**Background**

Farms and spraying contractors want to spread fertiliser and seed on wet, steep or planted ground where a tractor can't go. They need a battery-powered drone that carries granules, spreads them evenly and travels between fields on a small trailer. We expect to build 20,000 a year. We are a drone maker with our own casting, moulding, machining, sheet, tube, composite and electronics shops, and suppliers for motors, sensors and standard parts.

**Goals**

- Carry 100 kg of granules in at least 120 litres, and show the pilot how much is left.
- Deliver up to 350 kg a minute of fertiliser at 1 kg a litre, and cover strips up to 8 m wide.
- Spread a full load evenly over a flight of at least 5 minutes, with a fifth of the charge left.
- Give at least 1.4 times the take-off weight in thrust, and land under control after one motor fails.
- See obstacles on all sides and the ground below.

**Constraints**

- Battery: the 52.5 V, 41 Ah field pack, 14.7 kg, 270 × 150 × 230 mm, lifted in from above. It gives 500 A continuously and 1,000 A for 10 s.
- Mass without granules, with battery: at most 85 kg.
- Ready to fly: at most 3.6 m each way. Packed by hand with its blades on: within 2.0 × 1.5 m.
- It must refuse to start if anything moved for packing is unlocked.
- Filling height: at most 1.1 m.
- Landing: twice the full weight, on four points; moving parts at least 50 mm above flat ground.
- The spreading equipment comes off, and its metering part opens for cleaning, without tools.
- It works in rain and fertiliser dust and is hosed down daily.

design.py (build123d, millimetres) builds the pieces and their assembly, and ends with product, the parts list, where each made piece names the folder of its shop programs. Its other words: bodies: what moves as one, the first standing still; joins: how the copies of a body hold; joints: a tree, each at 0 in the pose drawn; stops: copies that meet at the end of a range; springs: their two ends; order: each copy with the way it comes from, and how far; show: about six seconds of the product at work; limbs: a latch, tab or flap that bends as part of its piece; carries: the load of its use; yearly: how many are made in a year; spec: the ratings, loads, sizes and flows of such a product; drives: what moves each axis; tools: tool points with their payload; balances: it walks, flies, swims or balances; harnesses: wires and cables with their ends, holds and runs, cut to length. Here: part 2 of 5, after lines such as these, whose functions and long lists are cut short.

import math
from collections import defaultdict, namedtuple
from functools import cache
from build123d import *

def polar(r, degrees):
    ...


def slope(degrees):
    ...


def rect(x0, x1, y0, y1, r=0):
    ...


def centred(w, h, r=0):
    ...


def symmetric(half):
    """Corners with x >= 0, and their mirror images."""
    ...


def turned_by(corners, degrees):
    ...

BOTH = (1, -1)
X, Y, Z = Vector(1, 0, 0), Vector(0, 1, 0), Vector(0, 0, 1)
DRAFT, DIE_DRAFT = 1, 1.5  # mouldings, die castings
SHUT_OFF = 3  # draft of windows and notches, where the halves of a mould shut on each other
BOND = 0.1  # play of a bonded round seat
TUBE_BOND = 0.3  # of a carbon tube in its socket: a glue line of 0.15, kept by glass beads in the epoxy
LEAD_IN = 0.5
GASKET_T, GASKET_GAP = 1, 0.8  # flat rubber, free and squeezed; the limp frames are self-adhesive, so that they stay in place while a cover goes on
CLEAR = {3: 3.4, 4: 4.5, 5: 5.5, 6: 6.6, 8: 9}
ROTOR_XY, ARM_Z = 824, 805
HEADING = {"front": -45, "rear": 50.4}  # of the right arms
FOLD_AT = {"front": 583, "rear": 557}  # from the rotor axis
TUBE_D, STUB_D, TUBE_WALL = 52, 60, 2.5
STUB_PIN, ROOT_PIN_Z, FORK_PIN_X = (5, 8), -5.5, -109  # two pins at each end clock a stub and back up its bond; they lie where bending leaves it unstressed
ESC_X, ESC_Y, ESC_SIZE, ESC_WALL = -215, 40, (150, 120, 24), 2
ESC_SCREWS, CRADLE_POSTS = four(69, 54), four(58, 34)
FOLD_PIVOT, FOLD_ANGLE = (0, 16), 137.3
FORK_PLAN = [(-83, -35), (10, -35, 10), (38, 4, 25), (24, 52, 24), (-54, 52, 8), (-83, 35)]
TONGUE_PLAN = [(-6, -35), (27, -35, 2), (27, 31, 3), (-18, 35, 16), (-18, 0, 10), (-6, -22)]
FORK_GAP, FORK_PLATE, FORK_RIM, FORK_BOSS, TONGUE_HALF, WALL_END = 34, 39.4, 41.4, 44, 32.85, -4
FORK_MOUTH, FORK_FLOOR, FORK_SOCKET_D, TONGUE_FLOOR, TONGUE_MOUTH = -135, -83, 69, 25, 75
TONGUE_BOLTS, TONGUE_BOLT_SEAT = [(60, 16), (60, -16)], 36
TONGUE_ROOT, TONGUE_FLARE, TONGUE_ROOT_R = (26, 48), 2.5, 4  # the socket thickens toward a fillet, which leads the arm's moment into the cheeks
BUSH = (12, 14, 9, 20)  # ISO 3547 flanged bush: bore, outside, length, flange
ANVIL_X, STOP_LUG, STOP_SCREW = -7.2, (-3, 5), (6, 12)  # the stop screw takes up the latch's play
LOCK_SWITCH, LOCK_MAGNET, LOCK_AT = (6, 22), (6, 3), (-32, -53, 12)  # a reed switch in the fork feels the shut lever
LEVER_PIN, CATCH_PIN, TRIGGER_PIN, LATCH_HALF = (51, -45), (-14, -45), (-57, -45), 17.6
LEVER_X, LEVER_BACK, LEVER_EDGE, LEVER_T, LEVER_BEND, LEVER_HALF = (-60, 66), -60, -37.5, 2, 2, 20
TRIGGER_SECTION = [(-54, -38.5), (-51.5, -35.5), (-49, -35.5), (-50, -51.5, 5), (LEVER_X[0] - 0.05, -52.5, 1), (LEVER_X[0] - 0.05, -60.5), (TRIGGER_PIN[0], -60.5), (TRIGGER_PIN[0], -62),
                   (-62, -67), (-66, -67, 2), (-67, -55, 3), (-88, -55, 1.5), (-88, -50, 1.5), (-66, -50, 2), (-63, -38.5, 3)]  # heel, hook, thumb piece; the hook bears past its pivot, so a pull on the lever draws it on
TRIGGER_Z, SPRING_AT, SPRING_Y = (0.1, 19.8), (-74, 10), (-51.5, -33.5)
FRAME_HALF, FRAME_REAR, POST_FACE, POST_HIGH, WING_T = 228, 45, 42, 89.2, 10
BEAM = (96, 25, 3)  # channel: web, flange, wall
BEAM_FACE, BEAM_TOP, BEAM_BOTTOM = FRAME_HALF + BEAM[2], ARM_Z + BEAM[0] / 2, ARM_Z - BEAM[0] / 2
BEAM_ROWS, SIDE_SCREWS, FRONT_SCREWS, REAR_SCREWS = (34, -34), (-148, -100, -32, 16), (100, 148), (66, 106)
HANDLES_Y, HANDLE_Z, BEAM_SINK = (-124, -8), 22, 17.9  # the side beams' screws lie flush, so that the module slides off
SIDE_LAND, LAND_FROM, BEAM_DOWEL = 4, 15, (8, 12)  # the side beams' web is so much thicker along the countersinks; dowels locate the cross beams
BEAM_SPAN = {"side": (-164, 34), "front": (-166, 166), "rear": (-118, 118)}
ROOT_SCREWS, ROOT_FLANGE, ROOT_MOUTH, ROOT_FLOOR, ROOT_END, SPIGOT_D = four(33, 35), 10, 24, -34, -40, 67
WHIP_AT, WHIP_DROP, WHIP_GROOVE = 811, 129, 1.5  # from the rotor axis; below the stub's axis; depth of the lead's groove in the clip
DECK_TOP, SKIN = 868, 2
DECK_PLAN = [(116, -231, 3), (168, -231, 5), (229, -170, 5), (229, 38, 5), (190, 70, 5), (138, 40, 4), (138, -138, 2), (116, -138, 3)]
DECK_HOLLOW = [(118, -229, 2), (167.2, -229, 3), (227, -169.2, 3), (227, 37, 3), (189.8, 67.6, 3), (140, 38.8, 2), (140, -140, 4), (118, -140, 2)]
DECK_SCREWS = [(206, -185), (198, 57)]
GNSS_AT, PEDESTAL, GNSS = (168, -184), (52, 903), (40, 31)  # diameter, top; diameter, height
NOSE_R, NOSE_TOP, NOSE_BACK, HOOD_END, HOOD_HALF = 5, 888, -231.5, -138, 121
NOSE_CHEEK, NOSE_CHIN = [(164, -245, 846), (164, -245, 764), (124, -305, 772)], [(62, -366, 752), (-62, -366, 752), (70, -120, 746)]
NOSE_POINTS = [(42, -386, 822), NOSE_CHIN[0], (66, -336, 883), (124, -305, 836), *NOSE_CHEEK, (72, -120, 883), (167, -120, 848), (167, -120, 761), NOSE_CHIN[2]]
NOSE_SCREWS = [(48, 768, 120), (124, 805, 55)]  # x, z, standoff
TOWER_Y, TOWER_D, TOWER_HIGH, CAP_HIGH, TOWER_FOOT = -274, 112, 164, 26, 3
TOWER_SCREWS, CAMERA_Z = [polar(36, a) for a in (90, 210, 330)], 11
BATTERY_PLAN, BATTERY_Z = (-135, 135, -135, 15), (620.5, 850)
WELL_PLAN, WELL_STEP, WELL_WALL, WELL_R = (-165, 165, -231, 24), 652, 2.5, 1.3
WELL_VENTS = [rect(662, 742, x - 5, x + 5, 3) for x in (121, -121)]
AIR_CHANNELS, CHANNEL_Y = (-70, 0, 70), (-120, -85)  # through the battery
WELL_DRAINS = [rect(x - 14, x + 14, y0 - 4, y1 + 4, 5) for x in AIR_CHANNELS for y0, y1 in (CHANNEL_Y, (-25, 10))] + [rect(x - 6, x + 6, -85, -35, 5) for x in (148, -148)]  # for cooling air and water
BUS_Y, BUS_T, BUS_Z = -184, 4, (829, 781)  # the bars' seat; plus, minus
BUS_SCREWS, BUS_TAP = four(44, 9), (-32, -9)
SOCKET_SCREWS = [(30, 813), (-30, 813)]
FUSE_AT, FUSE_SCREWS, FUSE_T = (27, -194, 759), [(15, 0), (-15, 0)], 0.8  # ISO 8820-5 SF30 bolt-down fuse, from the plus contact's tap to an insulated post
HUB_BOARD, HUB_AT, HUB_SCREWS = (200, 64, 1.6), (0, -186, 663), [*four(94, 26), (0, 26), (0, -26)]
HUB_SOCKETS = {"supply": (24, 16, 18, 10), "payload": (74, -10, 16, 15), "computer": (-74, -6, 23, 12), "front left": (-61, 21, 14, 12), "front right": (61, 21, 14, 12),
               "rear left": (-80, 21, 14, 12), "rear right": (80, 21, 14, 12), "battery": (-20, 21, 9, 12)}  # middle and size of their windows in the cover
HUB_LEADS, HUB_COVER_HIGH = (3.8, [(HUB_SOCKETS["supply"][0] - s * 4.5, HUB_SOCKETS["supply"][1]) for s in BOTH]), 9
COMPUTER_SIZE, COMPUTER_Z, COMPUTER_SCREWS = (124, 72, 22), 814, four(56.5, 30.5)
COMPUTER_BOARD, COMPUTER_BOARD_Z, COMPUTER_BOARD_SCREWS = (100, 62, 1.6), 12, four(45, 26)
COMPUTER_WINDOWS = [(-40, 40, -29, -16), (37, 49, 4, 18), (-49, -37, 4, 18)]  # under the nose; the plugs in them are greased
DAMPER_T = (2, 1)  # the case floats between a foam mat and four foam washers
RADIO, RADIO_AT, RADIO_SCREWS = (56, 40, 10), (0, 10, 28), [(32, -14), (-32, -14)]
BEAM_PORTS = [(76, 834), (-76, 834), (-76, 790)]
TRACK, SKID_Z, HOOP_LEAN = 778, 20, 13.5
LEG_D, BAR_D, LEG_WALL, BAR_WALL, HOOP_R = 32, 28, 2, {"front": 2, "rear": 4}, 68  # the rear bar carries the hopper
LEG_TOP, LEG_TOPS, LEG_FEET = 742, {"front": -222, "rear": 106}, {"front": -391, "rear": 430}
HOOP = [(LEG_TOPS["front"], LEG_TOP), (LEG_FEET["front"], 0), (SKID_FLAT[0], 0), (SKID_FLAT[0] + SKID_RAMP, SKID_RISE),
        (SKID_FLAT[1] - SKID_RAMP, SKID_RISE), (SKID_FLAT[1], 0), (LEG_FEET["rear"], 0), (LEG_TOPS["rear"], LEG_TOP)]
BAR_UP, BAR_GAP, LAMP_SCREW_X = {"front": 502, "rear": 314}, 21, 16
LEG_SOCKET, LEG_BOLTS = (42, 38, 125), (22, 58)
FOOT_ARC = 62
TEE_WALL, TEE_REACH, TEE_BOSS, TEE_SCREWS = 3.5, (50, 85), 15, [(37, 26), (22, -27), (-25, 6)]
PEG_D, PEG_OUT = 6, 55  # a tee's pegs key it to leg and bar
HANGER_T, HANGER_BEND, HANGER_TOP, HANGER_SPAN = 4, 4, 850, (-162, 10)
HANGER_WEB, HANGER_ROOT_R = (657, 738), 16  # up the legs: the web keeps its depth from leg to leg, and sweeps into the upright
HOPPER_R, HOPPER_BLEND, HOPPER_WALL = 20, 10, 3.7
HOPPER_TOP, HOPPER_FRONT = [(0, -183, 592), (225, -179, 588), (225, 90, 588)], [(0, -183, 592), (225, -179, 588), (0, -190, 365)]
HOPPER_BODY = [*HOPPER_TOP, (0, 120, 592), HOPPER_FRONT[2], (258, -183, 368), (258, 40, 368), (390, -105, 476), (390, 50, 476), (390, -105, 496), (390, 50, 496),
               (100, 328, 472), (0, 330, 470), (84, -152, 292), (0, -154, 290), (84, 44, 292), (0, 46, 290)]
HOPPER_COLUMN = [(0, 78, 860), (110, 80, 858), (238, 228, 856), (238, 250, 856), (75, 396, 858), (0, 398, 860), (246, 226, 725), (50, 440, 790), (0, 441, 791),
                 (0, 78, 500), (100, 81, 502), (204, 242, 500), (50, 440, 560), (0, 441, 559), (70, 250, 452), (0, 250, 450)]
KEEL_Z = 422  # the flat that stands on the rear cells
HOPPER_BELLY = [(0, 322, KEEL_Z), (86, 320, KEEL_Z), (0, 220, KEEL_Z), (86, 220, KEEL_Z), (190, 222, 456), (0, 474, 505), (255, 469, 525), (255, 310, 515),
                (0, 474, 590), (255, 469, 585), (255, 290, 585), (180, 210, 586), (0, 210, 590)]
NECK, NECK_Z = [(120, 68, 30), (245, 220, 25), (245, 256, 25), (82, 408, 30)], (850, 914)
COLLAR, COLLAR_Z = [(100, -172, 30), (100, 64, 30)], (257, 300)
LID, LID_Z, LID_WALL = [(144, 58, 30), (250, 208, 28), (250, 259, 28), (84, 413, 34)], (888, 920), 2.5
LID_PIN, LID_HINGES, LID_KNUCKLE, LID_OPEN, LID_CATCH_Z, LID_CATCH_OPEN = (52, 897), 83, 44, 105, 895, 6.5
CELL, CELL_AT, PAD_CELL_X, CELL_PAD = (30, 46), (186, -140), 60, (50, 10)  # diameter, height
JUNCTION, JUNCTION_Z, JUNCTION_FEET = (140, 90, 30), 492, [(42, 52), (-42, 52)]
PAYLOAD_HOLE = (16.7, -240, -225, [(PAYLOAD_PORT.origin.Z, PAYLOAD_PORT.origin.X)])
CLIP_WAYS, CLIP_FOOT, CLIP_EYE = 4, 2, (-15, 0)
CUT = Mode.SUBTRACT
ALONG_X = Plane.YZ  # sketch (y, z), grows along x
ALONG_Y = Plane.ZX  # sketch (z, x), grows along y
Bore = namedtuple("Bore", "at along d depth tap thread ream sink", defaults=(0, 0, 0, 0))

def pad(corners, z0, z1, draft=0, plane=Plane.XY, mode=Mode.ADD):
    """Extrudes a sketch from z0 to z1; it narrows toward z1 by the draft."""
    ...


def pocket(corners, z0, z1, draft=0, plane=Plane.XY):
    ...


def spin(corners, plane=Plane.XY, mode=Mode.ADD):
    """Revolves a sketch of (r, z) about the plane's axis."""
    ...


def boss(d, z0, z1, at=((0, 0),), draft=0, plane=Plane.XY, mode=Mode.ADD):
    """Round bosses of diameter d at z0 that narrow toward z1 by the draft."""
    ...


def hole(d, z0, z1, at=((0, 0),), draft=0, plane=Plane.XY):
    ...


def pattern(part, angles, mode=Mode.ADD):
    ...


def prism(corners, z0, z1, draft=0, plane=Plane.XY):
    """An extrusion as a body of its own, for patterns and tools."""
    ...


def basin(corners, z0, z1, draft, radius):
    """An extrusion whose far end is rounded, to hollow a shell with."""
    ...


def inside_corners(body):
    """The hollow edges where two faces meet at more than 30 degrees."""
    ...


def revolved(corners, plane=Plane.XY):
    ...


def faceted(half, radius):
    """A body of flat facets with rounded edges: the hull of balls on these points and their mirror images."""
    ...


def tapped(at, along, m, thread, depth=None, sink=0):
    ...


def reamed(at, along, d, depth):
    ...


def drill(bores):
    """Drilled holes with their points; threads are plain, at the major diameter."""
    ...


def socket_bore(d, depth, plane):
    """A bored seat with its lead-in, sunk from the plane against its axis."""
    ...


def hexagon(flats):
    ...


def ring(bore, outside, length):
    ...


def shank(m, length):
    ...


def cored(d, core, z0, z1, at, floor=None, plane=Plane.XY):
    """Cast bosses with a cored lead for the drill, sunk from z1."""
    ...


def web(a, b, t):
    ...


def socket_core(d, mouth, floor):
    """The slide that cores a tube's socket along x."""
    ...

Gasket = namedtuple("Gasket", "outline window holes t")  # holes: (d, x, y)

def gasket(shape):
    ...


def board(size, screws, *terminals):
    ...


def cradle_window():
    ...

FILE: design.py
@cache
def cradle_ribs():
    """The plate with its ribs and posts, ribs up."""
    (long, wide, _), foot = ESC_SIZE, ESC_Y - 1
    with BuildPart() as p:
        for x in (-58, -32, -5, 22, 58):
            pad(rect(x - 1.5, x + 1.5, -wide / 2, wide / 2), 3, foot, 0.75)
        for s in BOTH:
            pad(rect(-58, 58, s * 22, s * 25.3), 3, foot - 9, 0.75)
            pocket([(s * (wide / 2 - 2), 3), (s * 40.5, foot), (s * 70, foot), (s * 70, 3)], -80, 80, plane=ALONG_X)
        for x, y in CRADLE_POSTS:
            pad(symmetric([(3.2, -5), (5.2, -2), (5.2, 2), (3.2, 5)]), 3, foot, 0.75, Plane((x, y, 0)))
        pad(centred(long + 4, wide + 4, 9), GASKET_GAP, 3, DRAFT)
        corners = inside_corners(p)
        roots = p.part.fillet(1.5, corners.group_by(Axis.Z)[0])
        fillet(corners.filter_by_position(Axis.Z, 4, foot), 1.5)
        add(roots)
    return p.part


@cache
def make_esc_cradle():
    (long, wide, _), foot = ESC_SIZE, 1 - ESC_Y
    with BuildPart() as p:
        add(cradle_ribs(), rotation=(180, 0, 0))
        pad(centred(long - 5.4, wide - 5.4, 4.3), -GASKET_GAP, 0, 3)  # it centres the gasket and limits its squeeze
        hole(TUBE_D, -80, 80, [(0, -ESC_Y)], plane=ALONG_X)
        hole(3.5, foot, foot + 18, CRADLE_POSTS, 0.5)
        hole(5.5, 0, foot + 20, CRADLE_POSTS, DRAFT)
        add(cradle_window(), mode=CUT)
        hole(CLEAR[4], -3, 0, ESC_SCREWS, -DRAFT)
    return p.part


HORN = [(0, -54, 30), (31, -60, 14), (33, -90, 2), (40, -88, 2), (42, -1)]  # a rest for the other arm when both are folded and strapped
CAP_WINDOW = rect(-30, 30, -12, 12, 8)


@cache
def make_cradle_cap():
    """About the tube's axis."""
    with BuildPart() as p:
        boss(TUBE_D + 5, -80, 80, plane=ALONG_X)
        pad(centred(160, 84), -1, -5, 3)
        pad(rect(-70, 72, -50, 50), -1, -40, 0.6, mode=Mode.INTERSECT)
        fillet(inside_corners(p), 1.5)
        add(prism(symmetric(HORN), -80, -60, plane=ALONG_X) & prism(rect(-72, -67.4, -50, 50), -1, -92, 0.6))
        fillet(inside_corners(p).filter_by_position(Axis.Y, -40, 40), 1.3)
        for x in (-40, 40):
            band = [(0, x - 6), (TUBE_D / 2 + 2, x - 6), (TUBE_D / 2 + 4, x - 4), (TUBE_D / 2 + 4, x + 4), (TUBE_D / 2 + 2, x + 6), (0, x + 6)]
            add(revolved(band, ALONG_X) & prism(centred(144, 100), -2, -40))
        hole(TUBE_D, -80, 80, plane=ALONG_X)
        hole(4.6, -1, -5, CRADLE_POSTS, -DRAFT)
        pocket(CAP_WINDOW, -32, -20, 3)
    return p.part


# Fold

@cache
def fork_slide():
    reach = 70
    half = FORK_GAP - 0.1
    return prism(rect(-32, 75, -half, half), reach, FORK_FLOOR + 5, 0.75, ALONG_X) + prism(rect(-42, 0, -half, half), reach, WALL_END, 0.75, ALONG_X)


@cache
def hinge_fork_casting():
    with BuildPart() as p:
        for s in BOTH:
            pad(FORK_PLAN, 0, s * FORK_RIM, DIE_DRAFT)
            pocket([(-77, -30, 2), (7, -30, 7), (32.5, 5, 21), (20, 47, 20), (-52, 47, 5), (-77, 32, 2)], s * FORK_RIM, s * FORK_PLATE, 10)
            for end in ((-79, 28), (-79, -28), (-30, -32), (8, -30), (33, 12), (16, 43), (-40, 49)):
                pad(web(FOLD_PIVOT, end, 3.4), s * FORK_PLATE, s * (FORK_RIM - 0.2), 5)
            cored(26, 11, s * FORK_PLATE, s * FORK_BOSS, [FOLD_PIVOT], s * (FORK_GAP + 1))
            pad(web(CATCH_PIN, (CATCH_PIN[0], -33), 8), 0, s * (LATCH_HALF - 1), DIE_DRAFT)
            pad(rect(CATCH_PIN[0], ANVIL_X, CATCH_PIN[1] - 4, CATCH_PIN[1] + 4), 0, s * 5, DIE_DRAFT)
            cored(13, 5.2, 0, s * LATCH_HALF, [CATCH_PIN])
        pad(web(TRIGGER_PIN, (TRIGGER_PIN[0], -32), 6), 0, -11, DIE_DRAFT)
        cored(12, 3.6, 0, -12, [TRIGGER_PIN])
        boss(FORK_SOCKET_D, FORK_FLOOR + 2, FORK_MOUTH, plane=ALONG_X)
        taper = revolved([(0, FORK_MOUTH + 4), (FORK_SOCKET_D / 2 - 0.5, FORK_MOUTH + 4), (FORK_RIM + 4, FORK_FLOOR + 4), (0, FORK_FLOOR + 4)], ALONG_X)
        for y in (-18, -6, 6, 18):  # gussets lead the cheeks' load into the socket
            add([prism(rect(FORK_MOUTH, FORK_FLOOR + 4, y - 3, y + 3), 0, s * (FORK_RIM - 0.2), DIE_DRAFT) & taper for s in BOTH])
        add([fork_slide(), socket_core(STUB_D, FORK_MOUTH, FORK_FLOOR)], mode=CUT)
        hole(50, FORK_FLOOR, FORK_FLOOR + 6, draft=3, plane=ALONG_X)
    return p.part


FORK_HOLES = [reamed((*FOLD_PIVOT, FORK_BOSS), -Z, BUSH[0], 2 * FORK_BOSS + 3), reamed((*CATCH_PIN, LATCH_HALF), -Z, 6, 39), tapped((*TRIGGER_PIN, 0), -Z, 5, 14),
              Bore((SPRING_AT[0], SPRING_Y[1] - 2, SPRING_AT[1]), Y, 6.5, 2), Bore((LOCK_AT[0], FORK_PLAN[0][1], LOCK_AT[2]), Y, LOCK_SWITCH[0] + BOND, 6),
              *(reamed((FORK_PIN_X, s * FORK_SOCKET_D / 2, 0), -Y * s, *STUB_PIN) for s in BOTH)]


@cache
def make_hinge_fork():
    with BuildPart() as p:
        add(hinge_fork_casting())
        socket_bore(STUB_D + TUBE_BOND, FORK_FLOOR - FORK_MOUTH, Plane((FORK_MOUTH, 0, 0), z_dir=-X))
        pocket(rect(-10, 90, -FORK_GAP, FORK_GAP, 10), 40, -12, plane=ALONG_X)
        drill(FORK_HOLES)
    return p.part


@cache
def tongue_slide():
    return prism(rect(-31.5, 50, -26, 26, 3), -50, TONGUE_FLOOR - 4, DRAFT, ALONG_X) + prism(rect(-45, -24, -45, 45), -50, WALL_END + 0.8, DRAFT, ALONG_X)


@cache
def hinge_tongue_casting():
    r, start, cheek = TUBE_D / 2 + 4, TONGUE_FLOOR - 2, TONGUE_HALF - 1.2
    (root, run_out), foot, flanks = TONGUE_ROOT, r + TONGUE_FLARE + TONGUE_ROOT_R, rect(0, 2 * TONGUE_MOUTH, TONGUE_PLAN[1][1], TONGUE_PLAN[2][1])
    with BuildPart() as p:
        spin([(0, start), (foot, start), (foot, root), (r + TONGUE_FLARE, root, TONGUE_ROOT_R), (r, run_out), (r, TONGUE_MOUTH), (0, TONGUE_MOUTH)], ALONG_X)
        add(prism(flanks, 0, cheek, DIE_DRAFT) + prism(flanks, 0, -cheek, DIE_DRAFT), mode=Mode.INTERSECT)
        for s in BOTH:
            pad(TONGUE_PLAN, 0, s * cheek, DIE_DRAFT)
            boss(BUSH[3] + 3, s * 30, s * TONGUE_HALF, [FOLD_PIVOT], 10)
            cored(12, 4.6, s * 10, s * TONGUE_BOLT_SEAT, TONGUE_BOLTS, s * 23.5)
            pad(web(LEVER_PIN, (42, -22), 8), 0, s * (LATCH_HALF - 1), DIE_DRAFT)
            pad(rect(*STOP_LUG, CATCH_PIN[1] - 6.5, -33), 0, s * (LATCH_HALF - 1), DIE_DRAFT)
            pad([(0, -33), (0, -42), (26, -36), (26, -33)], 0, s * 3, DIE_DRAFT)
            cored(13, 5.2, 0, s * LATCH_HALF, [LEVER_PIN])
        add([tongue_slide(), socket_core(TUBE_D, TONGUE_MOUTH, TONGUE_FLOOR)], mode=CUT)
        hole(46, TONGUE_FLOOR, TONGUE_FLOOR - 5, draft=3, plane=ALONG_X)
    return p.part


TONGUE_HOLES = [reamed((*FOLD_PIVOT, TONGUE_HALF), -Z, BUSH[1], 2 * TONGUE_HALF + 3), reamed((*LEVER_PIN, LATCH_HALF), -Z, 6, 39), tapped((STOP_LUG[0], CATCH_PIN[1], 0), X, STOP_SCREW[0], 11),
                *(Bore((x, y, s * TONGUE_BOLT_SEAT), -Z * s, 5.2, 22) for x, y in TONGUE_BOLTS for s in BOTH)]


@cache
def make_hinge_tongue():
    with BuildPart() as p:
        add(hinge_tongue_casting())
        socket_bore(TUBE_D + TUBE_BOND, TONGUE_MOUTH - TONGUE_FLOOR, ALONG_X.offset(TONGUE_MOUTH))
        drill(TONGUE_HOLES)
    return p.part


PIN_HEAD, PIN_LENGTH, PIN_D, PIN_KEY = (22, 4), 2 * FORK_BOSS - 0.4, BUSH[0] - 0.03, (6, 4)  # a sleeve nut through both cheeks, which a screw from below ties together
PIN_TAP, PIN_WASHER = tapped((0, 0, -PIN_LENGTH), Z, 6, 12), (6.4, 18, 1.6)


@cache
def make_hinge_pin():
    r, high = PIN_HEAD[0] / 2, PIN_HEAD[1]
    with BuildPart() as p:
        spin([(0, high), (r, high), (r, 0), (PIN_D / 2, 0), (PIN_D / 2, LEAD_IN - PIN_LENGTH), (PIN_D / 2 - LEAD_IN, -PIN_LENGTH), (0, -PIN_LENGTH)])
        drill([PIN_TAP])
        pocket(hexagon(PIN_KEY[0]), high, high - PIN_KEY[1])
    return p.part


@cache
def make_hinge_bush():
    bore, outside, length, flange = BUSH
    with BuildPart() as p:
        spin([(bore / 2, 1), (flange / 2, 1), (flange / 2, 0), (outside / 2, 0), (outside / 2, 1 - length), (bore / 2, 1 - length)])
    return p.part


LEVER_SLOT = (CATCH_PIN[0] - 3.05, CATCH_PIN[0] + 3.6, CATCH_PIN[1] - 3.05)  # its flanks and its floor
LEVER_CORNER = [(LEVER_X[0], -53.5), (LEVER_X[0] + 13, -53.5), (LEVER_X[0] + 19, LEVER_EDGE)]  # cut back for the trigger


@cache
def make_latch_lever():
    inner = LEVER_HALF - LEVER_T
    with BuildPart() as p:
        pad([(LEVER_EDGE, LEVER_HALF), (LEVER_BACK, LEVER_HALF, LEVER_BEND + LEVER_T), (LEVER_BACK, -LEVER_HALF, LEVER_BEND + LEVER_T), (LEVER_EDGE, -LEVER_HALF),
             (LEVER_EDGE, -inner), (LEVER_BACK + LEVER_T, -inner, LEVER_BEND), (LEVER_BACK + LEVER_T, inner, LEVER_BEND), (LEVER_EDGE, inner)], *LEVER_X, plane=ALONG_X)
        x0, x1, floor = LEVER_SLOT
        pocket([(x0 - 1.5, LEVER_EDGE), (x0, CATCH_PIN[1] + 2), (x0, floor, 2.5), (x1, floor, 2.5), (x1, LEVER_EDGE)], -25, 25)  # its ramp draws the fold shut
        pocket([*LEVER_CORNER, (LEVER_X[0], LEVER_EDGE)], -25, 25)
        hole(6.2, -25, 25, [LEVER_PIN])
    return p.part


TRIGGER_HOLES = [Bore((*TRIGGER_PIN, TRIGGER_Z[1]), -Z, 6.1, 22), Bore((SPRING_AT[0], SPRING_Y[0] + 1.5, SPRING_AT[1]), -Y, 6.5, 1.5)]


@cache
def make_latch_trigger():
    with BuildPart() as p:
        pad(TRIGGER_SECTION, *TRIGGER_Z)
        drill(TRIGGER_HOLES)
    return p.part


@cache
def make_trigger_spring():
    return ring(4.8, 6, SPRING_Y[1] - SPRING_Y[0])


# Centre frame

def root_reach(end):
    """From the rotor axis to the corner post's face, whose outer edge lies on the frame's side."""
    c, s = polar(1, HEADING[end])
    return (ROTOR_XY - FRAME_HALF + POST_FACE * abs(s)) / c


def post_face(end):
    u = Vector(polar(1, HEADING[end]))
    return Plane(Vector(ROTOR_XY, math.copysign(ROTOR_XY, u.Y)) - u * root_reach(end), Z.cross(u), u)


def post_section(end):
    """Outline and void of a right corner post"""
    face, side = post_face(end), FRAME_HALF - SIDE_LAND
    step = BEAM_SPAN["side"][end == "rear"] + math.copysign(0.5, face.z_dir.Y)

    def at(across, depth):
        return tuple(face.from_local_coords((across, 0, -depth)))[:2]

    def on_wing(depth, outside=side):
        return at((outside - WING_T - at(0, depth)[0]) / face.x_dir.X, depth)

    def crosswise(corners):
        return [(-y, -x) for x, y in reversed(corners)]

    if end == "front":
        section = [at(POST_FACE, 0), (FRAME_HALF, step), (side, step), (side, -90), (side - WING_T, -90), on_wing(39),
                   *crosswise([at(POST_FACE, 0), (FRAME_HALF, -90), (FRAME_HALF - WING_T, -90), on_wing(39, FRAME_HALF)])]
        return section, [(*c, 1) for c in (on_wing(10), on_wing(35), *crosswise([on_wing(10, FRAME_HALF), on_wing(35, FRAME_HALF)]))]
    back, inner = (at(POST_FACE, 0)[1] - FRAME_REAR) / face.z_dir.Y, POST_FACE - WING_T
    return ([at(-POST_FACE, 0), at(POST_FACE, 0), at(POST_FACE, back), (55, FRAME_REAR), (55, FRAME_REAR - WING_T), (129, FRAME_REAR - WING_T), at(inner, 39), on_wing(39),
             (side - WING_T, -42), (side, -42), (side, step), (FRAME_HALF, step)], [(*c, 1) for c in (at(inner, 10), on_wing(10), on_wing(35), at(inner, 35))])


def dowel_x(end):
    return sum(FRONT_SCREWS if end == "front" else REAR_SCREWS) / 2


def post_holes(end):
    face, rear = post_face(end), end == "rear"
    y, inward, screws = (FRAME_REAR, -Y, REAR_SCREWS) if rear else (-FRAME_HALF, Y, FRONT_SCREWS)
    joints = [*(((x, y), inward) for x in screws), *(((FRAME_HALF - SIDE_LAND, v), -X) for v in SIDE_SCREWS[2 * rear:2 * rear + 2])]
    return [*(tapped(face.from_local_coords(at), -face.z_dir, 6, 15) for at in ROOT_SCREWS), *(tapped((*at, z), along, 8, 15, 17) for at, along in joints for z in BEAM_ROWS),
            *(reamed((dowel_x(end), y, z), inward, *BEAM_DOWEL) for z in BEAM_ROWS), *(tapped((FRAME_HALF - SIDE_LAND, HANDLES_Y[rear], s * HANDLE_Z), -X, 8, 14) for s in BOTH),
            *(tapped((*DECK_SCREWS[rear], s * POST_HIGH / 2), -Z * s, 4, 8.2, 9.2) for s in BOTH), *([] if rear else [tapped((NOSE_SCREWS[1][0], -FRAME_HALF, 0), Y, 4, 7)])]


def corner_post(end):
    section, void = post_section(end)
    with BuildPart() as p:
        pad(section, -POST_HIGH / 2, POST_HIGH / 2)
        pocket(void, -POST_HIGH / 2, POST_HIGH / 2)
        socket_bore(SPIGOT_D, 1 - ROOT_END, post_face(end))
        drill(post_holes(end))
    return p.part


@cache
def make_front_post():
    return corner_post("front")


@cache
def make_rear_post():
    return corner_post("rear")


BEAM_SECTION = [(-v, u) for u, v in symmetric([(BEAM[0] / 2, -BEAM[2]), (BEAM[0] / 2, BEAM[1] - BEAM[2]), (BEAM[0] / 2 - BEAM[2], BEAM[1] - BEAM[2]), (BEAM[0] / 2 - BEAM[2], 0)])]
SIDE_SECTION = [(-v, u) for u, v in symmetric([(BEAM[0] / 2, -BEAM[2]), (BEAM[0] / 2, BEAM[1] - BEAM[2]), (BEAM[0] / 2 - BEAM[2], BEAM[1] - BEAM[2]),
                                               (BEAM[0] / 2 - BEAM[2], SIDE_LAND), (LAND_FROM, SIDE_LAND), (LAND_FROM - SIDE_LAND, 0)])]
BEAM_NUTS = [*((x, COMPUTER_Z + z) for x, z in COMPUTER_SCREWS), *((s * NOSE_SCREWS[0][0], NOSE_SCREWS[0][1]) for s in BOTH)]
WELL_SCREWS = [(s * 214, y) for s in BOTH for y in (-80, -52)]


def beam_holes(which):
    """A beam lies along z with its web's outside toward +x and y up."""
    def through(along, up, d, sink=0):
        return Bore((BEAM[2], up, along), -X, d, BEAM[2] + SIDE_LAND * (which == "side") + 2, sink=sink)

    screws = SIDE_SCREWS if which == "side" else [s * x for s in BOTH for x in (FRONT_SCREWS if which == "front" else REAR_SCREWS)]
    holes = [through(at, up, CLEAR[8], BEAM_SINK * (which == "side")) for at in screws for up in BEAM_ROWS]
    if which == "side":
        holes += [through(at, s * HANDLE_Z, CLEAR[8]) for at in HANDLES_Y for s in BOTH]
        holes += [Bore((x - FRAME_HALF, s * BEAM[0] / 2, y), -Y * s, CLEAR[5], BEAM[2] + 1) for x, y in WELL_SCREWS[:2] for s in BOTH]
    else:
        holes += [reamed((BEAM[2], up, s * dowel_x(which)), -X, BEAM_DOWEL[0], BEAM[2] + 3) for s in BOTH for up in BEAM_ROWS]
    if which == "front":
        holes += [*(through(-x, z - ARM_Z, 16) for x, z in BEAM_PORTS), *(through(x, z - ARM_Z, CLEAR[6]) for x, z in SOCKET_SCREWS)]
        holes += [through(s * NOSE_SCREWS[1][0], 0, CLEAR[4]) for s in BOTH]
        holes += [through(x, z - ARM_Z, 6) for x, z in BEAM_NUTS]
    return holes


def beam(which):
    with BuildPart() as p:
        pad(SIDE_SECTION if which == "side" else BEAM_SECTION, *BEAM_SPAN[which])
        drill(beam_holes(which))
    return p.part


@cache
def make_side_beam():
    return beam("side")


@cache
def make_front_beam():
    return beam("front")


@cache
def make_rear_beam():
    return beam("rear")


@cache
def root_socket_casting():
    r = STUB_D / 2 - 0.4
    with BuildPart() as p:
        pad(centred(2 * POST_FACE, 88, 9), 0, ROOT_FLANGE, 3)
        boss(STUB_D + 9, 0, ROOT_MOUTH, draft=2)
        boss(SPIGOT_D + 2.2, 0, ROOT_END, draft=DRAFT)
        hole(2 * r, ROOT_MOUTH, ROOT_FLOOR, draft=DRAFT)
        hole(TUBE_D - 2 * TUBE_WALL, ROOT_END, ROOT_FLOOR, draft=-DRAFT)
        hole(CLEAR[6], 0, ROOT_FLANGE, ROOT_SCREWS, -3)
    return p.part


ROOT_HOLES = [reamed((s * SPIGOT_D / 2, 0, ROOT_PIN_Z), -X * s, *STUB_PIN) for s in BOTH]


@cache
def make_root_socket():
    r = SPIGOT_D / 2 - 0.04
    with BuildPart() as p:
        add(root_socket_casting())
        socket_bore(STUB_D + TUBE_BOND, ROOT_MOUTH - ROOT_FLOOR, Plane.XY.offset(ROOT_MOUTH))
        spin([(r - LEAD_IN, ROOT_END), (r, ROOT_END + LEAD_IN), (r, 0), (36, 0), (36, ROOT_END)], mode=CUT)
        drill(ROOT_HOLES)
    return p.part


def stub_length(end):
    return root_reach(end) - FOLD_AT[end] + FORK_FLOOR - ROOT_FLOOR


def stub_tube(end):
    with BuildPart() as p:
        add(ring(STUB_D - 2 * TUBE_WALL, STUB_D, stub_length(end)))
        hole(STUB_PIN[0], -STUB_D, STUB_D, [(0, ROOT_PIN_Z - ROOT_FLOOR), (0, stub_length(end) + FORK_PIN_X - FORK_FLOOR)], plane=ALONG_X)
    return p.part


@cache
def make_front_stub():
    return stub_tube("front")


@cache
def make_rear_stub():
    with BuildPart() as p:
        add(stub_tube("rear"))
        hole(8, 0, STUB_D, [(0, root_reach("rear") - WHIP_AT - ROOT_FLOOR)], plane=ALONG_X)  # at half height, where bending hardly stresses it
    return p.part


@cache
def make_radio_whip():
    with BuildPart() as p:
        boss(STUB_D + 6, -13, 13, plane=ALONG_X)
        pad(centred(34, 26, 8), -24, -52, 6)
        boss(10, -52, -WHIP_DROP, draft=0.6)
        hole(STUB_D, -20, 20, plane=ALONG_X)
        spin(rect(0, STUB_D / 2 + WHIP_GROOVE, -1.2, 1.2), ALONG_X, CUT)  # leads the cable round to the stub's hole
    return p.part


# Covers

def deck_half():
    with BuildPart() as p:
        pad(DECK_PLAN, BEAM_TOP, DECK_TOP, 3)
        boss(PEDESTAL[0], DECK_TOP, PEDESTAL[1], [GNSS_AT], 3)
        fillet(inside_corners(p), SKIN / 2)
        pad(rect(178, 214, -16, 22, 6), DECK_TOP, DECK_TOP + 1.2, 30)  # raised field with a sunk rectangle
        pocket(rect(190, 204, -8, 10, 1.5), DECK_TOP + 1.2, DECK_TOP + 0.2, 3)
        add(basin(DECK_HOLLOW, BEAM_TOP, DECK_TOP - SKIN, 3, SKIN / 2), mode=CUT)
        hole(PEDESTAL[0] - 2 * SKIN, DECK_TOP - SKIN, PEDESTAL[1] - SKIN, [GNSS_AT], 3)
        fillet(inside_corners(p).group_by(Axis.Z)[-1], SKIN / 2)
        boss(8.5, DECK_TOP - SKIN, ARM_Z + POST_HIGH / 2, DECK_SCREWS, DRAFT)
        hole(4.3, DECK_TOP, BEAM_TOP - 4, DECK_SCREWS, -0.5)
        hole(12.5, PEDESTAL[1], PEDESTAL[1] - SKIN, [GNSS_AT], -DRAFT)
    return p.part


@cache
def make_right_deck():
    return deck_half()


def mirrored(part, about=Plane.YZ):
    with BuildPart() as p:
        add(part.mirror(about))
    return p.part


@cache
def make_left_deck():
    return mirrored(make_right_deck())


@cache
def make_gnss_antenna():
    with BuildPart() as p:
        spin([(0, -9), (6, -9), (6, 0), (GNSS[0] / 2, 0), (GNSS[0] / 2 - 1, GNSS[1], 3), (0, GNSS[1])])
    return p.part


def facet(points, radius, inside):
    """The outer plane of a faceted body's face on three of its points."""
    a, b, c = map(Vector, points)
    normal = (b - a).cross(c - a).normalized()
    normal *= math.copysign(1, normal.dot(a - Vector(inside)))
    return Plane(a + normal * radius, z_dir=normal)


def seat_on(plane, near, x_dir):
    return Plane(Vector(near).project_to_plane(plane), Vector(x_dir) - plane.z_dir * plane.z_dir.dot(Vector(x_dir)), plane.z_dir)


NOSE_INSIDE, NOSE_CEILING = (0, -280, ARM_Z), Plane((0, HOOD_END + 10, NOSE_TOP - SKIN)).rotated((0.6, 0, 0))
NOSE_COVE = Plane(Vector(0, -337, NOSE_TOP).project_to_plane(NOSE_CEILING)).rotated((25, 0, 0))  # it eases the ceiling into the brow
LIDAR_SEAT = seat_on(facet([(-x, y, z) for x, y, z in NOSE_CHEEK], NOSE_R, NOSE_INSIDE), (-150, -266, 803), Z)
CAMERA_SEAT = seat_on(facet(NOSE_CHIN, NOSE_R, NOSE_INSIDE), (0, -350, 747), X)
SENSOR_SCREWS = [(22, 0), (-22, 0)]
NOSE_HOLES = [Bore(seat.from_local_coords(at), -seat.z_dir, d, 4) for seat in (LIDAR_SEAT, CAMERA_SEAT) for at, d in (((0, 0), 14), *((at, CLEAR[3]) for at in SENSOR_SCREWS))]


@cache
def nose_cutaway():
    """Behind the front beam only the hood goes on, with blunt edges over the decks and a notch for the battery's plug."""
    under = prism([(NOSE_BACK, 700), (NOSE_BACK, DECK_TOP + 0.3), (-100, DECK_TOP + 2), (-100, 700)], -250, 250, plane=ALONG_X)
    edge = [(HOOD_HALF - (HOOD_END - NOSE_BACK) * slope(SHUT_OFF), HOOD_END), (HOOD_HALF, NOSE_BACK)]
    return under + prism(symmetric([(40, -176), (44, HOOD_END), *edge, (250, NOSE_BACK), (250, -90)]), 700, 950)


def nose_hull(radius):
    """Its facets, sewn from left to right."""
    return Solid(Shell(sorted(faceted(NOSE_POINTS, radius).faces(), key=lambda face: [round(v, 1) for v in face.center(CenterOf.MASS)])))


@cache
def nose_room():
    with BuildPart() as p:
        add(nose_hull(NOSE_R - SKIN))
        for ceiling in (NOSE_CEILING, NOSE_COVE):
            split(bisect_by=ceiling, keep=Keep.BOTTOM)
        for x, z, standoff in NOSE_SCREWS:
            hole(12, -BEAM_FACE - standoff, -400, [(z, x), (z, -x)], -DRAFT, ALONG_Y)
    return p.part

@cache
def nose_moulding():
    with BuildPart() as p:
        add(nose_hull(NOSE_R))
        add(nose_room(), mode=CUT)
        fillet(inside_corners(p).filter_by_position(Axis.Z, NOSE_CHIN[0][2], NOSE_POINTS[0][2]), SKIN / 2)  # the roots of the screw bosses
        for x, z, standoff in NOSE_SCREWS:
            seat = -BEAM_FACE - standoff
            hole(8.4, seat - SKIN, -400, [(z, x), (z, -x)], -DRAFT, ALONG_Y)
            hole(CLEAR[4], seat, seat - SKIN, [(z, x), (z, -x)], -DRAFT, ALONG_Y)
        add(nose_cutaway(), mode=CUT)
        top = Plane((0, TOWER_Y, NOSE_TOP))
        hole(40, -5, 0, draft=-3, plane=top)
        hole(CLEAR[4], -5, 0, TOWER_SCREWS, -3, top)
    return p.part


@cache
def make_nose_cover():
    with BuildPart() as p:
        add(nose_moulding())
        drill(NOSE_HOLES)
    return p.part


TOWER_TOP_R = TOWER_D / 2 - TOWER_HIGH * slope(DRAFT)
CAP_HOLES = [Bore((*polar(TOWER_TOP_R, a), CAMERA_Z), -Vector(polar(1, a)), 12, 5) for a in range(45, 360, 90)]


@cache
def make_radome():
    r = TOWER_D / 2
    with BuildPart() as p:
        spin([(r + TOWER_FOOT, 0), (r + TOWER_FOOT - 0.1, 1.6), (r - 4 * slope(DRAFT), 4, 3), (TOWER_TOP_R, TOWER_HIGH), (TOWER_TOP_R - SKIN - 0.1, TOWER_HIGH), (TOWER_TOP_R - SKIN - 0.2, TOWER_HIGH + 3), (TOWER_TOP_R - 4.2, TOWER_HIGH + 3),
              (TOWER_TOP_R - 4.1, TOWER_HIGH - SKIN), (TOWER_TOP_R - SKIN, TOWER_HIGH - SKIN), (r - SKIN, 0)])
    return p.part


@cache
def tower_cap_moulding():
    r = TOWER_TOP_R
    with BuildPart() as p:
        spin([(r, 0), (r - 0.6, 19, 3), (r - 8, CAP_HIGH, 4), (0, CAP_HIGH), (0, CAP_HIGH - SKIN), (r - 8.8, CAP_HIGH - SKIN, 2), (r - SKIN - 0.6, 18.2, 1), (r - SKIN, 0)])
    return p.part


@cache
def make_tower_cap():
    with BuildPart() as p:
        add(tower_cap_moulding())
        drill(CAP_HOLES)
    return p.part


@cache
def make_sensor_head():
    with BuildPart() as p:
        boss(TOWER_D - 2 * SKIN - BOND, 0, 14, draft=DRAFT)
        spin(rect(12, 48, 0, 1), mode=CUT)
        boss(10, 0, 1, TOWER_SCREWS)  # feet
        boss(92, 14, TOWER_HIGH - 10)
        boss(64, TOWER_HIGH - 10, TOWER_HIGH + CAMERA_Z + 8)
        pattern(revolved(rect(0, 6.5, 25, TOWER_TOP_R - 5), Plane((0, 0, TOWER_HIGH + CAMERA_Z), Y, X)), range(45, 360, 90))
        hole(4, 0, 12, TOWER_SCREWS)
    return p.part


@cache
def make_lidar():
    with BuildPart() as p:
        pad(centred(74, 38, 5), 0, 24, 4)
        spin([(0, 24), (15, 24), (15, 41, 14), (0, 41)], Plane((8, 0, 0)))
        hole(3, 0, 8, SENSOR_SCREWS)
    return p.part


@cache
def make_pilot_camera():
    with BuildPart() as p:
        pad(rect(-30, 30, -14, 20, 3), 0, 8)
        pad(rect(-40, 40, -14, 28, 4), 8, 26)
        boss(13, 28, 31, [(17, 0)], plane=ALONG_Y)
        for s in BOTH:
            pocket(rect(12, 22, s * 16, s * 34, 2), 28, 27, plane=ALONG_Y)
        hole(3, 0, 8, SENSOR_SCREWS)
    return p.part


HEIGHT_RADAR, HEIGHT_RADAR_AT = (44, 36, 10), (0, -38)  # from the camera's seat; it looks down through the cover


@cache
def make_height_radar():
    return prism(centred(*HEIGHT_RADAR[:2], 4), 0, HEIGHT_RADAR[2])


@cache
def standoff(length):
    with BuildPart() as p:
        pad(hexagon(7), 0, length)
        boss(4, 0, -8)
        hole(4, length, length - 10)
    return p.part


@cache
def panel_nut(m):
    with BuildPart() as p:
        pad(hexagon(m + 3), 0, 3)
        hole(m, 0, 3)
    return p.part


@cache
def make_grommet():
    with BuildPart() as p:
        spin([(6, -3), (7.8, -3), (9, 0), (8, 0), (8, BEAM[2]), (10.5, BEAM[2]), (10.5, BEAM[2] + 2, 1), (6, BEAM[2] + 2)])
    return p.part


# Supply and electronics

@cache
def well_body(wall):
    x0, x1, y0, y1 = WELL_PLAN
    with BuildPart() as p:
        pad(rect(x0 + wall, x1 - wall, y0 + wall, y1 - wall, 16 - wall), BEAM_BOTTOM, BATTERY_Z[0] - WELL_WALL + wall, DRAFT)
        pocket([(-260, 600), (-260, WELL_STEP + wall), (BATTERY_PLAN[2] - 4 + wall, WELL_STEP + wall, WELL_R + wall), (BATTERY_PLAN[2] - 3 + wall, 600)], -200, 200, plane=ALONG_X)
    return p.part


@cache
def well_room():
    with BuildPart() as walls:
        pad(centred(600, 600), BEAM_BOTTOM, 600)
        add(well_body(WELL_WALL), mode=CUT)
        for s in BOTH:
            for y in (-100, -20):  # battery guides
                pad(rect(s * (BATTERY_PLAN[1] + 0.4), s * (WELL_PLAN[1] - 2.6), y - 1.4, y + 1.4), BATTERY_Z[0], BATTERY_Z[0] + 65, 0.6)
        fillet(inside_corners(walls), WELL_R)
    return prism(centred(500, 500), BEAM_BOTTOM, 610) - walls.part


@cache
def make_battery_well():
    floor = WELL_STEP + WELL_WALL
    with BuildPart() as p:
        add(well_body(0))
        pad(rect(-226, 226, -104, -28, 8), BEAM_BOTTOM, BEAM_BOTTOM - 3.5, 3)
        for y in (-94, -66, -38):
            add(prism(rect(-226, 226, y - 1.5, y + 1.5), BEAM_BOTTOM - 3, 700, 0.6) & prism([(z, x) for x, z in symmetric([(226, BEAM_BOTTOM), (160, 702)])], -110, -20, plane=ALONG_Y))
        fillet(inside_corners(p).filter_by_position(Axis.Y, -96, -36), WELL_R)
        add(well_room(), mode=CUT)
        for vent in WELL_VENTS:
            pocket(vent, -240, -225, 2, ALONG_Y)
        for drain in WELL_DRAINS:
            pocket(drain, BATTERY_Z[0] - WELL_WALL, BATTERY_Z[0], 3)
        posts = [(x, HUB_AT[1] + y) for x, y in HUB_SCREWS]
        boss(6.5, floor, HUB_AT[2], posts, DRAFT)
        hole(2.4, HUB_AT[2], floor - 0.4, posts, 0.5)
        hole(*PAYLOAD_HOLE, DRAFT, ALONG_Y)
        hole(CLEAR[5], BEAM_BOTTOM, BEAM_BOTTOM - 3.5, WELL_SCREWS, -DRAFT)
    return p.part


@cache
def make_battery():
    low, high = BATTERY_Z
    with BuildPart() as p:
        pad(rect(*BATTERY_PLAN, 20), low, high)
        chamfer(p.edges().group_by(Axis.Z)[0], 4)
        pad(rect(-30, 30, -172, -130, 4), 815, high)  # plug
        pad([(z, x, r) for x, z, r in symmetric([(125, high, 0), (118, high + 22, 8)])], -40, -14, plane=ALONG_Y)  # handle
        pocket(rect(high - 16, high + 9, -75, 75, 6), -75, 0, plane=ALONG_Y)
        boss(16, high, high + 2, [(-95, -95)])  # power button
        pad([(BATTERY_PLAN[3], 825), (FRAME_REAR - BEAM[1] + BEAM[2] + 0.7, BEAM_TOP - BEAM[2] - 0.1), (BATTERY_PLAN[3], BEAM_TOP - BEAM[2] - 0.1)], -25, 25, plane=ALONG_X)  # sprung catch, drawn pressed in: it stands 5 mm under the beam's flange
        for x in AIR_CHANNELS:
            pocket(rect(x - 4, x + 4, *CHANNEL_Y, 3), high, low)
    return p.part


def bus_places():
    """Plus and minus bar; z points to the rear."""
    return [Plane((0, BUS_Y, z), -X * s, Y).location for z, s in zip(BUS_Z, BOTH)]


SOCKET_THREADS = [*((6, (x, -FRAME_HALF, z), (x, 12 - FRAME_HALF, z)) for x, z in SOCKET_SCREWS), *((5, Vector(FUSE_AT) + at, Vector(FUSE_AT) + at + Z * 12) for at in FUSE_SCREWS),
                  *((m, (bar * Pos(at)).position, (bar * Pos(*at, -12)).position) for bar, m, at in (*((bar, 6, at) for bar in bus_places() for at in BUS_SCREWS), (bus_places()[1], 4, BUS_TAP)))]


def tap_plain(threads):
    """Tapped holes of a bought unit: (size, mouth, floor)."""
    for m, mouth, floor in threads:
        along = Vector(floor) - Vector(mouth)
        hole(m, 0, along.length, plane=Plane(mouth, z_dir=along))


@cache
def make_battery_socket():
    with BuildPart() as p:
        pad(rect(-42, 42, -FRAME_HALF, BUS_Y), 764, 846)
        pad(rect(-54, 54, 8 - FRAME_HALF, BUS_Y), 764, 846)
        pad(rect(-26, 26, BUS_Y, -168), 800, 810)
        pad(rect(-28, 28, -170, -138, 4), 785, 815)
        boss(11, 0, 6, FUSE_SCREWS, plane=Plane(FUSE_AT))
        tap_plain(SOCKET_THREADS)
    return p.part


@cache
def make_hub_fuse():
    with BuildPart() as p:
        pad(centred(41, 12, 3), 0, -FUSE_T)
        pad(centred(16, 12), 3.6, -4.4)
        hole(CLEAR[5], 0, -FUSE_T, FUSE_SCREWS)
    return p.part


BUS_PLAN = centred(108, 37, 4)


@cache
def make_bus_bar():
    with BuildPart() as p:
        pad(BUS_PLAN, 0, BUS_T)
        hole(CLEAR[6], 0, BUS_T, BUS_SCREWS)
        hole(CLEAR[4], 0, BUS_T, [BUS_TAP])
    return p.part


@cache
def make_hub_board():
    return board(HUB_BOARD, HUB_SCREWS, HUB_LEADS)


HUB_COVER_Z = (WELL_STEP + WELL_WALL - HUB_AT[2], HUB_BOARD[2] + HUB_COVER_HIGH)
HUB_COVER_PLAN = centred(HUB_BOARD[0] + 7, HUB_BOARD[1] + 7, 4)


@cache
def make_hub_cover():
    """About the board's underside. Only the sockets stand out of it"""
    rim, top = HUB_COVER_Z
    with BuildPart() as p:
        pad(HUB_COVER_PLAN, rim, top, DRAFT)
        add(basin(centred(HUB_BOARD[0] + 3, HUB_BOARD[1] + 3, 2), rim, top - SKIN, DRAFT, SKIN / 2), mode=CUT)
        boss(6.8, top - SKIN, HUB_BOARD[2], HUB_SCREWS, DRAFT)
        hole(3.1, top, HUB_BOARD[2], HUB_SCREWS, -0.5)
        for x, y, long, wide in HUB_SOCKETS.values():
            pocket(centred(long, wide, 0.5), top - SKIN, top, 3, Plane((x, y, 0)))
    return p.part


@cache
def make_radio_unit():
    with BuildPart() as p:
        pad(centred(*RADIO[:2], 3), 0, RADIO[2])
        pad(web(*RADIO_SCREWS, 8), 0, 2)
        boss(8, 0, 2, RADIO_SCREWS)
        hole(CLEAR[3], 0, 2, RADIO_SCREWS)
    return p.part


DAMPING_MAT = Gasket(centred(*COMPUTER_SIZE[:2], 6), centred(96, 48, 6), [(CLEAR[5], *at) for at in COMPUTER_SCREWS], DAMPER_T[0])


@cache
def make_damping_mat():
    return gasket(DAMPING_MAT)


@cache
def make_flight_board():
    return board(COMPUTER_BOARD, COMPUTER_BOARD_SCREWS)


@cache
def computer_case_casting():
    long, wide, high = COMPUTER_SIZE
    with BuildPart() as p:
        pad(centred(long, wide, 6), 0, high, DIE_DRAFT)
        pocket(centred(long - 4, wide - 4, 4), 0, high - 2, DIE_DRAFT)
        cored(9.4, 5.4, high - 2, 0, COMPUTER_SCREWS, 18)
        boss(6.6, high - 2, COMPUTER_BOARD_Z + COMPUTER_BOARD[2], COMPUTER_BOARD_SCREWS, 3)
        with Locations((0, 9)), GridLocations(5, 1, 11, 1):
            add(prism(centred(2.2, 46), high, RADIO_AT[2], 2))
        boss(7.6, high, RADIO_AT[2], RADIO_SCREWS, 3, Plane((*RADIO_AT[:2], 0)))
        for window in COMPUTER_WINDOWS:
            pocket(rect(*window, 2), high - 2, high, 3)
    return p.part


COMPUTER_HOLES = [*(Bore((x, y, 0), Z, 6, 23) for x, y in COMPUTER_SCREWS), *(tapped(Vector(RADIO_AT) + at, -Z, 3, 4.8, 5.8) for at in RADIO_SCREWS),
                  *(tapped((x, y, COMPUTER_BOARD_Z + COMPUTER_BOARD[2]), Z, 3, 5.2, 6.2) for x, y in COMPUTER_BOARD_SCREWS)]


@cache
def make_computer_case():
    with BuildPart() as p:
        add(computer_case_casting())
        drill(COMPUTER_HOLES)
    return p.part


# Landing frame

def hoop_frame(s):
    return Plane((s * TRACK / 2, 0, SKID_Z), Y, (math.cos(math.radians(HOOP_LEAN)), 0, s * math.sin(math.radians(HOOP_LEAN))))


def leg_way(end):
    return Vector(LEG_TOPS[end] - LEG_FEET[end], LEG_TOP).normalized()


def on_leg(end, down):
    return Vector(LEG_TOPS[end], LEG_TOP) - leg_way(end) * down


def tee_frame(end, s):
    """At the crossbar's end, x along the bar, with the leg in the xy plane; and the leg's angle from x."""
    hoop = hoop_frame(s)
    up = hoop.from_local_coords(leg_way(end)) - hoop.origin
    at = hoop.from_local_coords(on_leg(end, (LEG_TOP - BAR_UP[end]) / leg_way(end).Y))
    return Plane(at, -X * s, (-X * s).cross(up)), up.get_angle(-X * s)


def peg_hole(tee, x, d):
    return Bore((tee * Pos(x, 0, d / 2)).position, -Plane(tee).z_dir, PEG_D + 0.4, d + 1)


def hoop_holes(s):
    return [*(Bore(on_leg(end, down) + Z * LEG_D / 2, -Z, CLEAR[6], LEG_D + 1) for end in LEG_TOPS for down in LEG_BOLTS),
            *(peg_hole(hoop_frame(s).location.inverse() * tee_frame(end, s)[0].location, 0, LEG_D) for end in LEG_TOPS)]


def landing_hoop(s):
    with BuildPart() as p:
        with BuildLine() as path:
            FilletPolyline(*HOOP, radius=HOOP_R)
        with BuildSketch(Plane(HOOP[0], Z, leg_way("front"))):
            Circle(LEG_D / 2)
            Circle(LEG_D / 2 - LEG_WALL, mode=CUT)
        sweep(path=path.wire())
        drill(hoop_holes(s))
    return p.part


@cache
def make_right_hoop():
    return landing_hoop(1)


@cache
def make_left_hoop():
    return landing_hoop(-1)


@cache
def make_foot():
    """About the centre of the hoop's bend, its middle toward +x."""
    with BuildPart() as p:
        with BuildSketch(Plane.XZ.rotated((0, 0, -FOOT_ARC / 2))):
            with Locations((HOOP_R, 0)):
                Circle(SKID_Z)
                Circle(LEG_D / 2, mode=CUT)
                Rectangle(SKID_Z, 2 * SKID_Z, align=(Align.MAX, Align.CENTER), mode=CUT)
        revolve(axis=Axis.Z, revolution_arc=FOOT_ARC)
    return p.part


LEG_SOCKET_SECTION = centred(*LEG_SOCKET[:2], 10)
LEG_SOCKET_HOLES = [Bore((0, LEG_SOCKET[1] / 2, -down), -Y, CLEAR[6], LEG_SOCKET[1] + 1) for down in LEG_BOLTS]
SLIP = 0.6  # of a coated tube in an extruded bore


@cache
def make_leg_socket():
    with BuildPart() as p:
        pad(LEG_SOCKET_SECTION, 0, -LEG_SOCKET[2])
        hole(LEG_D + SLIP, 0, -LEG_SOCKET[2])
        drill(LEG_SOCKET_HOLES)
    return p.part


def bar_half(end):
    return tee_frame(end, 1)[0].origin.X - BAR_GAP


def bar_frame(end):
    centre = tee_frame(end, 1)[0].origin
    return Pos(0, centre.Y, centre.Z)


def bar_holes(end):
    x, d = (LAMP_SCREW_X, CLEAR[4]) if end == "front" else (PAD_CELL_X, CLEAR[6])
    return [*(Bore((s * x, 0, BAR_D / 2), -Z, d, BAR_D + 1) for s in BOTH), *(peg_hole(bar_frame(end).inverse() * tee_frame(end, s)[0].location, PEG_OUT, BAR_D) for s in BOTH)]


def crossbar(end):
    with BuildPart() as p:
        spin(rect(BAR_D / 2 - BAR_WALL[end], BAR_D / 2, -bar_half(end), bar_half(end)), ALONG_X)
        drill(bar_holes(end))
    return p.part


@cache
def make_front_crossbar():
    return crossbar("front")


@cache
def make_rear_crossbar():
    return crossbar("rear")


def tee_half(end, bosses):
    angle = tee_frame(end, 1)[1]
    leg, (along, out) = Plane((0, 0, 0), -Z, (*polar(1, angle), 0)), TEE_REACH
    plan = [(out, -20, 2), (out, 20, 2), *turned_by([(along, -24, 2), (along, 22, 2), (8, 32, 6), (-8, 32, 6), (-along, 22, 2), (-along, -24, 2)], angle)]
    with BuildPart() as p:
        boss(LEG_D + 2 * TEE_WALL, -along - 5, along + 5, plane=leg)
        boss(BAR_D + 2 * TEE_WALL, 0, out + 5, plane=ALONG_X)
        pad(centred(200, 200), -25, 4.5)
        fillet(inside_corners(p), TEE_WALL / 2)
        pad(plan, 0.5, 25, DRAFT, mode=Mode.INTERSECT)
        if bosses:
            boss(9, 4.5, TEE_BOSS, TEE_SCREWS, DRAFT)
        hole(LEG_D, -along - 5, along + 5, plane=leg)
        hole(BAR_D, 0, out + 5, plane=ALONG_X)
        for x, d in ((0, LEG_D), (PEG_OUT, BAR_D)):
            boss(PEG_D, d / 2 + 1, d / 2 - 3, [(x, 0)], DRAFT)
        hole(3.4 if bosses else CLEAR[4], 0.5, TEE_BOSS, TEE_SCREWS, -0.5)
    return p.part


@cache
def make_front_tee_a():
    return tee_half("front", bosses=False)


@cache
def make_front_tee_b():
    return mirrored(tee_half("front", bosses=True), Plane.XZ)


@cache
def make_rear_tee_a():
    return tee_half("rear", bosses=False)


@cache
def make_rear_tee_b():
    return mirrored(tee_half("rear", bosses=True), Plane.XZ)


# The hanger's inner face lies on the side beam and bends, at the knee, onto the leg sockets
KNEE_UP = (hoop_frame(1).from_local_coords((0, 0, LEG_SOCKET[1] / 2)).X - BEAM_FACE) / math.sin(math.radians(HOOP_LEAN))
KNEE_Z = hoop_frame(1).from_local_coords((0, KNEE_UP, LEG_SOCKET[1] / 2)).Z
HANGER_LOBES = [(HANGER_SPAN[1], HANGER_WEB[1], HANGER_ROOT_R), (128, HANGER_WEB[1], 10), (163, HANGER_WEB[0], 10), (-262, HANGER_WEB[0], 10), (-243, HANGER_WEB[1], 10),
                (HANGER_SPAN[0], HANGER_WEB[1], HANGER_ROOT_R)]
HANGER_BOLTS = [tuple(on_leg(end, down))[:2] for end in LEG_TOPS for down in LEG_BOLTS]
HANGER_HOLES = [(y, ARM_Z + HANDLE_Z) for y in HANDLES_Y]


@cache
def make_right_hanger():
    hoop, half = hoop_frame(1), LEG_SOCKET[1] / 2
    low_in, low_out = (hoop.from_local_coords((0, 640, half + t)) for t in (0, HANGER_T))
    with BuildPart() as p:
        pad([(HANGER_TOP, BEAM_FACE), (KNEE_Z, BEAM_FACE, HANGER_BEND + HANGER_T), (low_in.Z, low_in.X), (low_out.Z, low_out.X),
             (KNEE_Z + HANGER_T * slope(HOOP_LEAN / 2), BEAM_FACE + HANGER_T, HANGER_BEND), (HANGER_TOP, BEAM_FACE + HANGER_T)], -300, 200, plane=ALONG_Y)
        pad([*HANGER_LOBES, (HANGER_SPAN[0], 900), (HANGER_SPAN[1], 900)], 0, 80, plane=hoop, mode=Mode.INTERSECT)
        hole(CLEAR[6], 0, 40, HANGER_BOLTS, plane=hoop)
        hole(CLEAR[8], BEAM_FACE, BEAM_FACE + HANGER_T, HANGER_HOLES, plane=ALONG_X)
    return p.part


@cache
def make_left_hanger():
    return mirrored(make_right_hanger())


@cache
def make_hand_screw():
    with BuildPart() as p:
        spin([(0, 14), (9, 14, 2), (10, 0), *shank(8, 20)])
        pad([(-8, -6, 3), (30, -7, 8), (46, 16, 3), (38, 21, 3), (25, 5, 6), (-8, 6, 3)], 6, 15)
    return p.part


# Hopper

def inset(half, by):
    """A convex symmetric outline, moved in."""
    corners = symmetric(half)
    points, moved = [Vector(c[:2]) for c in corners], []
    for k, (q, corner) in enumerate(zip(points, corners)):
        a, b = (points[k - 1] - q).normalized(), (points[(k + 1) % len(points)] - q).normalized()
        moved.append((*tuple(q + (a + b) * by / abs(a.cross(b).Z))[:2], max(corner[2] - by, 0)))
    return moved


@cache
def hopper_body(wall=0):
    """As blown, before neck and outlet are trimmed. It is drawn oversize and moved in, which blends its hollow edges."""
    with BuildPart() as p:
        for points in (HOPPER_BODY, HOPPER_COLUMN, HOPPER_BELLY):
            add(faceted(points, HOPPER_R + HOPPER_BLEND))
        pad(inset(NECK, -HOPPER_BLEND), NECK_Z[0], NECK_Z[1] + 40)
        pad(inset(COLLAR, -HOPPER_BLEND), COLLAR_Z[1], COLLAR_Z[0] - 40)
        offset(amount=-HOPPER_BLEND - wall)
    return p.part


HOPPER_INSIDE = (0, 0, 480)


def cell_seat(s):
    return seat_on(facet([(s * x, y, z) for x, y, z in HOPPER_TOP], HOPPER_R, HOPPER_INSIDE), (s * CELL_AT[0], CELL_AT[1], 608), X)


def junction_foot(s):
    return seat_on(facet([(s * x, y, z) for x, y, z in HOPPER_FRONT], HOPPER_R, HOPPER_INSIDE), (s * JUNCTION_FEET[0][0], -204, JUNCTION_Z + JUNCTION_FEET[0][1]), X)


JUNCTION_SEAT = Plane((junction_foot(1).origin + junction_foot(-1).origin) / 2, X, junction_foot(1).z_dir + junction_foot(-1).z_dir).location * Pos(0, -JUNCTION_FEET[0][1], 0.08)
CLIP_SEAT = seat_on(facet([HOPPER_FRONT[2], (0, -154, 290), (-258, -183, 368)], HOPPER_R, HOPPER_INSIDE), (-14, -193, 322), X).location
CLIP_SCREW = Plane(CLIP_SEAT * Pos(*CLIP_EYE))
RIM_Z = 264
RIM_SCREWS = [*(Plane((s * 28, COLLAR[0][1], RIM_Z), z_dir=-Y) for s in BOTH), *(Plane((s * COLLAR[0][0], y, RIM_Z), z_dir=X * s) for s in BOTH for y in (-125, 15))]
HINGE_SCREWS = [Plane((s * LID_HINGES + x, NECK[0][1], 889), z_dir=-Y) for s in BOTH for x in (-13, 13)]
LID_STUD = Plane((0, NECK[-1][1], LID_CATCH_Z), z_dir=Y)
KEEL_SEATS = {s: Plane((s * PAD_CELL_X, bar_frame("rear").position.Y, KEEL_Z - HOPPER_R), X, -Z) for s in BOTH}
HOPPER_HOLES = [Bore(seat.origin, -seat.z_dir, d, HOPPER_WALL + 2) for seats, d in (([*map(cell_seat, BOTH), *KEEL_SEATS.values()], CLEAR[6]), ([*HINGE_SCREWS, LID_STUD], CLEAR[4]),
                                                                                    ([junction_foot(s) for s in BOTH], 5), ([*RIM_SCREWS, CLIP_SCREW], 6)) for seat in seats]


@cache
def make_hopper():
    with BuildPart() as p:
        add(hopper_body())
        pad(centred(2000, 2000), COLLAR_Z[0], NECK_Z[1], mode=Mode.INTERSECT)
        add(hopper_body(HOPPER_WALL), mode=CUT)
        drill(HOPPER_HOLES)
    return p.part


LID_HOLES = [*(Bore((s * LID_HINGES + side * (LID_KNUCKLE / 2 + 5), *LID_PIN), -X * side, 4.2, 6) for s in BOTH for side in BOTH), Bore((0, LID[-1][1], LID_CATCH_Z), -Y, 8, 4)]
LID_TAB = 24


@cache
def lid_notches():
    """Room for the two hinges, and the slits that free the catch."""
    (low, high), half, back = LID_Z, LID_KNUCKLE / 2 + 1.1, LID[-1][1]
    return [notch for s in BOTH for notch in (prism(rect(s * LID_HINGES - half, s * LID_HINGES + half, LID_PIN[0] - 9, 66), low, LID_PIN[1] + 8, SHUT_OFF),
                                              prism(rect(s * LID_TAB - 2.2, s * LID_TAB + 2.2, back - 13, back + 2), low, high - 6, SHUT_OFF))]
